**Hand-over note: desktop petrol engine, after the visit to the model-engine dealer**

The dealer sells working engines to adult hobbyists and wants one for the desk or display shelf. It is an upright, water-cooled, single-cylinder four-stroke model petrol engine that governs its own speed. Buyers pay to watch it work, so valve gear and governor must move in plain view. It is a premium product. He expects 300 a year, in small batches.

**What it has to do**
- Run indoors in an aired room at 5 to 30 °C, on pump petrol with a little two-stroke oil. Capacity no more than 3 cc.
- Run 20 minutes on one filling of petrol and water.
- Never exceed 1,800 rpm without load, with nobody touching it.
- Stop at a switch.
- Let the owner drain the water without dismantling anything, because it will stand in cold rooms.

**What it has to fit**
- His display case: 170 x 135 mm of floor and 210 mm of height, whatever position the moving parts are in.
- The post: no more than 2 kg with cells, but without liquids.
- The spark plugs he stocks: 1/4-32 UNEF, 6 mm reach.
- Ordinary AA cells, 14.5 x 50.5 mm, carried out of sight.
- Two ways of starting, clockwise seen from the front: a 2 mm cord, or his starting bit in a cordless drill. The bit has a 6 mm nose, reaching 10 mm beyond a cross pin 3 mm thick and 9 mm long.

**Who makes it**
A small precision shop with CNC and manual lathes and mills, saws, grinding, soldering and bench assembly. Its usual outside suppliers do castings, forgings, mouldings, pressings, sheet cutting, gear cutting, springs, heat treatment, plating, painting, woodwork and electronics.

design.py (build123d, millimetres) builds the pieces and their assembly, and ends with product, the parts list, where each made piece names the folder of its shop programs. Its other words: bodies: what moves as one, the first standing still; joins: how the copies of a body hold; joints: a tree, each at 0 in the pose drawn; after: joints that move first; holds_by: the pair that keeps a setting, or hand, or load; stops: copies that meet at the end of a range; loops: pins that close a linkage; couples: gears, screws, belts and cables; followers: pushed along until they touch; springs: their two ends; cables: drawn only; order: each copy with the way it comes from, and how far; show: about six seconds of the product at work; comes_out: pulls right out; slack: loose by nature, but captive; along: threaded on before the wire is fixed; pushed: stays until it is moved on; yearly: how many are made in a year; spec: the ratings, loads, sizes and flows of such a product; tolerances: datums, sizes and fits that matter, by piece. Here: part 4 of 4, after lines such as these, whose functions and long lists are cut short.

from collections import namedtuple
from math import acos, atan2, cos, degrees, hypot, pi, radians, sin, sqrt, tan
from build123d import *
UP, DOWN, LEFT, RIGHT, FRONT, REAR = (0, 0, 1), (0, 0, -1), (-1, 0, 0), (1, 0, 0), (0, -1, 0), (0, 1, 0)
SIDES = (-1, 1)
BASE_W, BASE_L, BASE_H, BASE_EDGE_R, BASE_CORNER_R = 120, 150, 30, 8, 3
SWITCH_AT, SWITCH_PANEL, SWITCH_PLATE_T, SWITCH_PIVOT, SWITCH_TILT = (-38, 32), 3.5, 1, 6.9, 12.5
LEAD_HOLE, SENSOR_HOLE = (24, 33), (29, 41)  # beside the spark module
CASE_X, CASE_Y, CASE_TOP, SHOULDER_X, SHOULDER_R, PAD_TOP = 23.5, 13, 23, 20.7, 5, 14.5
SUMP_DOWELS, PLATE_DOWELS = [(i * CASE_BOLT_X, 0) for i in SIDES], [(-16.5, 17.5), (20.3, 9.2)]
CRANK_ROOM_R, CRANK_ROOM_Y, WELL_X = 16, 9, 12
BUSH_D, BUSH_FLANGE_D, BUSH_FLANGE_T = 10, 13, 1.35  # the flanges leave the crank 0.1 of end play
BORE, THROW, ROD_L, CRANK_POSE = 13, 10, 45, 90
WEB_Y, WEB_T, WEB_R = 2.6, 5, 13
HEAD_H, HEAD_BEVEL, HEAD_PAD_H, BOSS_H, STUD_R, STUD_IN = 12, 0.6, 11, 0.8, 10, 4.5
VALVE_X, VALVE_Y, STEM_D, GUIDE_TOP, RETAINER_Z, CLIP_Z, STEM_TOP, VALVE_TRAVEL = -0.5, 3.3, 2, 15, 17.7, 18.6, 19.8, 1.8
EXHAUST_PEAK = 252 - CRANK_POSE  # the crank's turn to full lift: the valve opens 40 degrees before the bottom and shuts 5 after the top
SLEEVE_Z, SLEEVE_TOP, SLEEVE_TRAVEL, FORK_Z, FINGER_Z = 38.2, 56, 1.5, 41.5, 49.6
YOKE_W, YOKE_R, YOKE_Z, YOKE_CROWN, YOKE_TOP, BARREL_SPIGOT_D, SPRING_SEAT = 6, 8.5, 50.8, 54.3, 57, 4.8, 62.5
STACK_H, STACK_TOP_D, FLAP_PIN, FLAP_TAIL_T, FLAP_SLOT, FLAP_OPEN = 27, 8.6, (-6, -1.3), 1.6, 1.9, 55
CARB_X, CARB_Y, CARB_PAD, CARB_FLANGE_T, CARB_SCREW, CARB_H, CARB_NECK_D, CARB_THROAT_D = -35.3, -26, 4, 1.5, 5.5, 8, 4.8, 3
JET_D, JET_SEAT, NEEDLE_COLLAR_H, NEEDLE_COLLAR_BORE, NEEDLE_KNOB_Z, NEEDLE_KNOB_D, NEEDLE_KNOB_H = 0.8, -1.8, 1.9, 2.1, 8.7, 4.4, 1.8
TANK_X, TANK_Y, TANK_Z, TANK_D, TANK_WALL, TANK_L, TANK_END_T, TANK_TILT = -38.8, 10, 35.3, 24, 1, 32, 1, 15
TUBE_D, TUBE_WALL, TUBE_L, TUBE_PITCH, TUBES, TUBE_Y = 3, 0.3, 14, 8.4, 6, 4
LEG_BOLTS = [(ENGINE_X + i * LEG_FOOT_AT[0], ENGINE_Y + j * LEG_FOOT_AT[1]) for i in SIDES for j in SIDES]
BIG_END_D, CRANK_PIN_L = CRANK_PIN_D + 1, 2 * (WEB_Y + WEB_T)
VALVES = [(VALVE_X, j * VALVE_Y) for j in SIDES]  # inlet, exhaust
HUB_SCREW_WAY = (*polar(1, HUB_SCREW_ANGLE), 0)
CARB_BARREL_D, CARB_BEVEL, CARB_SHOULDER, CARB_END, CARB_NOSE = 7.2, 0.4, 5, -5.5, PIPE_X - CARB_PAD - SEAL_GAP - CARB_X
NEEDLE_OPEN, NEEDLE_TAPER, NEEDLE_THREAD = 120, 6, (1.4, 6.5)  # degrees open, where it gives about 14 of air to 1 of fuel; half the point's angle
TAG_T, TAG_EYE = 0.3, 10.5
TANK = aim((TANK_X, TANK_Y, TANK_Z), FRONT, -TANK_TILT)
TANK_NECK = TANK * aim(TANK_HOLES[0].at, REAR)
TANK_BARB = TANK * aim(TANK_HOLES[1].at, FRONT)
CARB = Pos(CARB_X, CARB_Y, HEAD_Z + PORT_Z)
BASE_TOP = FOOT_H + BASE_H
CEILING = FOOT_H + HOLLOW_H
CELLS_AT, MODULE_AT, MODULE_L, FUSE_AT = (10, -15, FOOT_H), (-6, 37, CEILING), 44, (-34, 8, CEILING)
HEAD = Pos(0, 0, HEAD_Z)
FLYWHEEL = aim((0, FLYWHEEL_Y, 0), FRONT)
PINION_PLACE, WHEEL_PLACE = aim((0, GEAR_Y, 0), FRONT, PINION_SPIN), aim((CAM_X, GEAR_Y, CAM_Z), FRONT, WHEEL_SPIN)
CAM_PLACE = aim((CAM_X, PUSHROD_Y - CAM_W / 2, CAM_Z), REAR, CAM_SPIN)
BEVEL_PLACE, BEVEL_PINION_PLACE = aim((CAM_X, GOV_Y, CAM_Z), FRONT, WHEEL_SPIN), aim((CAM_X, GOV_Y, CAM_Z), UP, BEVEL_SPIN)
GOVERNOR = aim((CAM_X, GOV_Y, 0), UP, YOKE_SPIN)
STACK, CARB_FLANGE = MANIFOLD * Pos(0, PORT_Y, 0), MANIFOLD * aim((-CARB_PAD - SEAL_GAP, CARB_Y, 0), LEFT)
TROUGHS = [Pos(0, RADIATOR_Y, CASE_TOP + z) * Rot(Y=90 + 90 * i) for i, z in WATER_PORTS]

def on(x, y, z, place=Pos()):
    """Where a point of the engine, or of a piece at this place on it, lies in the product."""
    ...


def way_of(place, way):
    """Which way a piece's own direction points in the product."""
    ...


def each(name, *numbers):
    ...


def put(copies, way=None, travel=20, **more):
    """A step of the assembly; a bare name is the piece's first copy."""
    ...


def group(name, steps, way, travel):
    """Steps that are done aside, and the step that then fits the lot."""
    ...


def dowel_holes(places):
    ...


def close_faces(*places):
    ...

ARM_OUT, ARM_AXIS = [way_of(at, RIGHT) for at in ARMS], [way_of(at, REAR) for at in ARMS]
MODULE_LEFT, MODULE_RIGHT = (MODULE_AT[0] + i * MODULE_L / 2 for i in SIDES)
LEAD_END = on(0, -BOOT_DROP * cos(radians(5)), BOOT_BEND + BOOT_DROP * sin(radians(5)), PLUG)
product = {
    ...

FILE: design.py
    "springs": [
        *[{"copy": f"{name} spring-1", "from": ["frame", on(x, y, HEAD_H, HEAD)], "to": [f"{name.lower()} valve", on(x, y, RETAINER_Z, HEAD)]} for name, (x, y) in zip(("Inlet", "Exhaust"), VALVES)],
        {"copy": "Governor spring-1", "from": ["sleeve", on(0, 0, SLEEVE_TOP, GOVERNOR)], "to": ["governor", on(0, 0, SPRING_SEAT, GOVERNOR)]},
        {"copy": "Needle spring-1", "from": ["frame", on(0, 0, CARB_H / 2 + NEEDLE_COLLAR_H, CARB)], "to": ["needle", on(0, 0, NEEDLE_KNOB_Z, CARB)]},
    ],

    "cables": [
        {"d": d, "finish": finish, "through": [["frame", at, way] for at, way in path]} for d, finish, path in (
            (3.8, "#b5122b rubber", [(LEAD_END, (0.1, 0, -1)), (on(42, 5, 20), (0, 0.15, -1)), (on(38, 12, -7), (-0.4, 0.4, -1)), (on(24, 26, -27), (-0.7, 0.4, -1)),
                                     ([*LEAD_HOLE, BASE_TOP + 2], DOWN), ([*LEAD_HOLE, CEILING - 1], DOWN), ([MODULE_RIGHT, LEAD_HOLE[1], 23], LEFT)]),  # module to plug
            (1.8, "black rubber", [(on(26.5, 25, 3.5), DOWN), (on(24, 32, -20), (-0.1, 0.3, -1)), ([*SENSOR_HOLE, BASE_TOP + 4], DOWN), ([*SENSOR_HOLE, CEILING - 1], DOWN),
                                   ([MODULE_RIGHT, SENSOR_HOLE[1], 25], LEFT)]),  # Hall sensor to module, three cores
            (1.2, "red rubber", [([-8, 18.5, 12], REAR), ([-20, 20, 12], FRONT), ([-22, -30, 12], FRONT), ([-30, -38, 16], LEFT), ([-36, -25, 24], REAR),
                                 ([FUSE_AT[0], FUSE_AT[1] - 4, CEILING - 1.5], REAR)]),  # cells to fuse, with slack to draw the holder out
            (1.2, "red rubber", [([FUSE_AT[0], FUSE_AT[1] + 4, CEILING - 1.5], REAR), ([-37, 21, 18], (0, 1, -0.5)), ([SWITCH_AT[0], SWITCH_AT[1] - 4.7, 20.6], UP)]),  # fuse to switch
            (1.2, "red rubber", [([*SWITCH_AT, 20.6], DOWN), ([-38, 37, 16], REAR), ([MODULE_LEFT, 42, 21], RIGHT)]),  # switch to module
            (1.2, "black rubber", [([MODULE_LEFT, 30, 21], LEFT), ([-31, 25, 20], FRONT), ([-26, 12, 20], FRONT), ([-26, -28, 20], FRONT), ([-21, -34, 19], RIGHT), ([-17, -26, 17], REAR), ([-17, 20, 16], REAR),
                                   ([-10, 24, 15], RIGHT), ([0, 18.5, 12], FRONT)]),  # module to cells, with the same slack
            (1.2, "black rubber", [([MODULE_RIGHT, 37.5, 20], RIGHT), ([32, 36, 21], (1, -0.3, 0.4)), ([LEG_BOLTS[3][0], LEG_BOLTS[3][1] + TAG_EYE, CEILING - 0.5 - TAG_T], UP)]),  # module to the engine's frame
        )
    ],
    "order": [
        put("Base"), put(["Toggle switch-1", "Toggle lever-1"], path=[[0, 0, -10], [0, 1.2, 0], [0, 0, -40]]),
        *[put(name, path=[[0, 0, 6], [0, -1.2, 0], [0, 0, 15]]) for name in ("Switch plate", "Switch nut")],
        *group("engine", [
            put("Sump"), put("Leg-1", FRONT), put("Leg-2", REAR), put(each("Leg screw", *range(1, 7)), FRONT), put(each("Leg screw", *range(7, 13)), REAR),
            *group("crank", [
                put("Crank web-1"), put("Front journal", FRONT), put("Crank pin", REAR), put("Connecting rod", REAR),
                *group("rear half", [put("Crank web-2"), put("Rear journal", REAR)], REAR, 20),
                put("Main bush-1", FRONT, 45), put("Main bush-2", REAR, 35)], UP, 30),
            *group("case", [put("Crankcase"), put(each("Dowel", 1, 2), DOWN), put(each("Dowel", 3, 4), FRONT), put(each("Dowel", 5, 6), REAR), put(["Dowel-7", "Tappet guide-1"], UP)], UP, 55),
            put(each("Case bolt", 1, 2, 3, 4), DOWN, 30), put("End plate-1", FRONT, 35),
            *group("camshaft", [put("Camshaft"), put("Cam", REAR, 35), put("Cam pin", way_of(CAM_PLACE, RIGHT), 10)], REAR, 70), put("End plate-2", REAR, 25),
            put(each("Bearing cap", 1, 2), UP, 30), put(each("Cap screw", 1, 2, 3, 4), UP, 30), put(each("Plate screw", 1, 2, 3, 4), FRONT), put("Tank bracket", REAR), put(each("Bracket screw", 1, 2), REAR),
            put("Gear guard", REAR, 25), put(each("Guard screw", 1, 2), REAR, 30), put("Timing pinion", REAR), put("Gear set screw, thread lock-1", way_of(PINION_PLACE, RIGHT), 15),
            *group("wheel", [put("Timing wheel"), put("Magnet", FRONT)], REAR, 25), put("Gear set screw, thread lock-2", way_of(WHEEL_PLACE, RIGHT), 10),
            put("Guard lid", REAR), put("Lid nut-4", LEFT), put(each("Lid bolt", 2, 3, 4), REAR), put(each("Lid nut", 2, 3), FRONT, 5),
            put("Hall sensor", FRONT, 5), put("Lid bolt-1", FRONT, 14), put("Lid nut-1", REAR),
            *group("governor", [
                put("Spindle"), *group("sleeve", [put("Sleeve"), put("Crosshead", UP)], UP, 35), put("Governor spring", UP), *group("yoke", [put("Yoke"), put("Barrel", UP)], UP, 25),
                *[step for k in (0, 1) for step in group(f"weight {k + 1}", [put(f"Governor arm-{k + 1}"), put(f"Ball-{k + 1}", UP)], ARM_OUT[k], 15)],
                put([*each("Pivot pin", 1, 2), *each("Cross pin", 1, 2)], ARM_AXIS[0], 10), put(each("Clip", 3, 4), ARM_OUT[1], 3.5),
                put("Governor stand", DOWN), put("Bevel pinion", DOWN), put("Bevel set screw, thread lock-2", way_of(BEVEL_PINION_PLACE, RIGHT), 6)], UP, 20),
            put(each("Stand screw", 1, 2), UP), put("Bevel wheel", FRONT), put("Bevel set screw, thread lock-1", way_of(BEVEL_PLACE, RIGHT), 8),
            {"group": "fork", "steps": [put("Fork"), put("Fork pin-1", LEFT), put("Fork pin-2", RIGHT)]}, put("@fork", path=[[0, 6, 0], [20, 0, 0]]),
            put("Latch lever", UP, 45), put("Fork screw, thread lock", RIGHT), put("Tappet", UP, 35), put("Catch", UP), put("Catch nut", UP),
            *group("piston", [put("Piston"), put("Piston seal", UP)], UP, 20), put("Wrist pin", FRONT, 13),
            *group("cylinder", [put("Jacket"), put("Liner seal", DOWN), put("Liner", UP, 45)], UP, 60),
            *[put(each("Jacket screw", *numbers), path=[[0, 0, 5.5], [0, j * 5, 0]]) for j, numbers in ((-1, (1, 3)), (1, (2, 4)))],
            put("Pivot pin-3", RIGHT), put("Clip-5", FRONT, 30), put("Tee gasket-1", LEFT), put("Tee gasket-2", RIGHT),
            *group("radiator", [
                put("Fins"), put(each("Water tube", *range(1, TUBES + 1)), UP), put("Header plate-1", DOWN), put("Header plate-2", UP), put("Lower radiator tank", DOWN), put("Radiator tank", UP), put("Tank neck-2", UP),
                put(each("Water tube", TUBES + 1, TUBES + 2), FRONT), put(each("Water tee", 1, 2), FRONT), put(each("Tee plug", 1, 2), FRONT), put("Drain washer", REAR), put("Drain screw", REAR)], UP, 45),
            put(each("Tee screw, thread lock", 1, 2), LEFT, 10), put(each("Tee screw, thread lock", 3, 4), RIGHT, 10), put("Filler cap-3", UP),
            put([*each("Long stud, thread lock", 1, 2), *each("Stud, thread lock", 1, 2, 3, 4, 5)], UP), put("Head seal", UP, 25),
            *group("head", [
                put("Head"), put(each("Valve", 1, 2), DOWN, 25), put(["Inlet spring-1", "Exhaust spring-1"], UP), put(each("Retainer", 1, 2), UP),
                *[put(f"Clip-{n}", LEFT, 8, aside={f"Retainer-{n}": [0, 0, -1]}) for n in (1, 2)]], UP, 25),
            put("Rocker post", UP), put(each("Head nut", *range(1, 8)), UP),
            {"group": "pushrod", "steps": [put("Pushrod"), put("Pushrod cup-1", UP), put("Pushrod cup-2", DOWN)]}, put("@pushrod", path=[[0, 0, 1.5], [0, 3, 0], [0, 0, 40]]),
            put("Rocker", UP), put("Rocker pin", REAR), put("Lash screw, thread lock", UP),
            put("Plug washer", RIGHT), put("Spark plug", RIGHT), put("Plug boot", RIGHT),
            put("Manifold gasket", LEFT), *group("manifold", [put("Manifold"), put("Intake plug", FRONT), put("Rain cap", UP), put("Flap pin", RIGHT, 8)], LEFT, 15),
            put("Manifold washer", LEFT), put("Manifold screw, thread lock", LEFT), put("Carburettor gasket", LEFT),
            *group("carburettor", [put("Carburettor"), put("Carburettor flange", RIGHT), put("Barb-1", DOWN), put("Needle collar", UP), put("Needle spring", UP), put("Needle", UP)], LEFT, 10),
            put(each("Carburettor screw, thread lock", 1, 2), LEFT), put("Side cover", LEFT, 10), put(each("Cover screw", 1, 2, 3, 4), LEFT, 10),
            *group("filler", [put("Filler cover"), put("Filler elbow", RIGHT)], RIGHT, 20), put(each("Cover screw", 5, 6, 7, 8), RIGHT), put("Filler cap-1", UP, 10),
            put("Cradle", REAR, 25), put(each("Cradle screw", 1, 2), FRONT, 10),
            *group("tank", [put("Tank"), put("Tank end-1", FRONT), put("Tank end-2", REAR), put("Tank neck", way_of(TANK_NECK, UP)), put("Barb-2", way_of(TANK_BARB, UP)),
                            put(each("Tank band", 1, 2), UP, 25)], UP, 20),
            put(each("Band screw", 1, 2), LEFT), put(each("Band screw", 3, 4), RIGHT, 6), put("Filler cap-2", way_of(TANK_NECK, UP), 10), put("Fuel tube", DOWN, 8),
            *group("flywheel", [put("Flywheel"), put("Flywheel ring", FRONT), put("Starter pulley", FRONT), put(each("Pulley screw, thread lock", 1, 2, 3), FRONT)], FRONT, 30),
            put("Flywheel set screw, thread lock", way_of(FLYWHEEL, HUB_SCREW_WAY), 12)], UP, 20),
        put(each("Washer", 1, 2, 3, 4), DOWN, 30), put("Earth tag", DOWN, 30), put(each("Leg bolt, thread lock", 1, 2, 3, 4), DOWN, 40),
        put(["Spark module-1", "Fuse-1"], DOWN, 30), put("Bottom cover", DOWN, 25),
        put(each("Foot", 1, 2, 3, 4), DOWN), put(each("Wood screw", *range(1, 9)), DOWN),
        *group("cells", [put("Hatch"), put("Cell holder", LEFT)], RIGHT, 80), put(each("Wood screw", 9, 10), RIGHT),
    ],
    "show": [
        {"move": {"toggle": 2 * SWITCH_TILT}, "seconds": 0.4},
        *[{"move": {"crank": 720 * cycle + angle - CRANK_POSE, **more}, "seconds": seconds, "steady": True} for cycle in (0, 1) for angle, seconds, more in (
            (270, 0.9, {"rain cap": 35}), (360, 0.3, {"rain cap": 0}), (450, 0.3, {"inlet valve": 1.2}), (540, 0.3, {"inlet valve": 0}))],
        {"move": {"crank": EXHAUST_PEAK + 1440}, "seconds": 0.9, "steady": True},
        {"move": {"sleeve": SLEEVE_TRAVEL}, "seconds": 0.6},
        {"move": {"sleeve": 0}, "seconds": 0.6},
    ],
    "tolerances": {name: {"datums": [datum], "features": features} for name, datum, features in (  # the dowel holes, and the faces that set the crank's end play
        ("Crankcase", (18, 9, 0), dowel_holes([*[(x, y, 1) for x, y in SUMP_DOWELS], *[(x, j * (CASE_Y - 1), z) for x, z in PLATE_DOWELS for j in SIDES]])),
        ("End plate", (0, 15, 0), dowel_holes((x, z, 1) for x, z in PLATE_DOWELS)),
        ("Sump", (18, 9, 0), dowel_holes((x, y, -1) for x, y in SUMP_DOWELS) + close_faces(*[(8, j * CRANK_ROOM_Y, -3) for j in SIDES])),
        ("Main bush", (5.5, 0, BUSH_FLANGE_T), close_faces((5.5, 0, 0), (5.5, 0, BUSH_FLANGE_T))),
        ("Crank web", (0, -8, 0), close_faces((0, -8, 0), (0, -8, WEB_T))),
        ("Crank pin", (2.75, 0, WEB_T), close_faces((2.75, 0, WEB_T), (2.75, 0, CRANK_PIN_L - WEB_T))))},
    "spec": {
        "size": [BASE_W, BASE_L, None], "grams": 1800, "volts": 4.5, "watts": 1,
        "loads": [{"in": "Liner-1", "bar": 25}, {"joint": "crank", "newton_metres": 1.5}],  # the peaks of firing pressure and torque
        "work": [{"drive": "crank", "by": "fluid", "out": "piston", "travel": 2 * THROW}],  # the gas drives the piston and the crank is the output
        "flows": [
            {"of": "air", "in": on(CARB_END + 0.5, 0, 0, CARB), "out": on(0, 0, 1, HEAD), "open": {"inlet valve": VALVE_TRAVEL}, "shut": {"inlet valve": 0}, "bore": 1},
            {"of": "air", "in": on(0, 0, 1, HEAD), "out": on(0, 0, STACK_H - 1, STACK), "open": {"crank": EXHAUST_PEAK}, "shut": {"crank": 0}, "bore": 1},
            {"of": "petrol", "in": on(0, 0, -TANK_L / 2, TANK), "out": on(CARB_END + 0.5, 0, 0, CARB), "open": {"needle": 720}, "shut": {"needle": -NEEDLE_OPEN}},
            {"of": "water", "in": on(10, 0, 0, TROUGHS[0]), "out": on(10, 0, 0, TROUGHS[1])},
        ],
    },
}
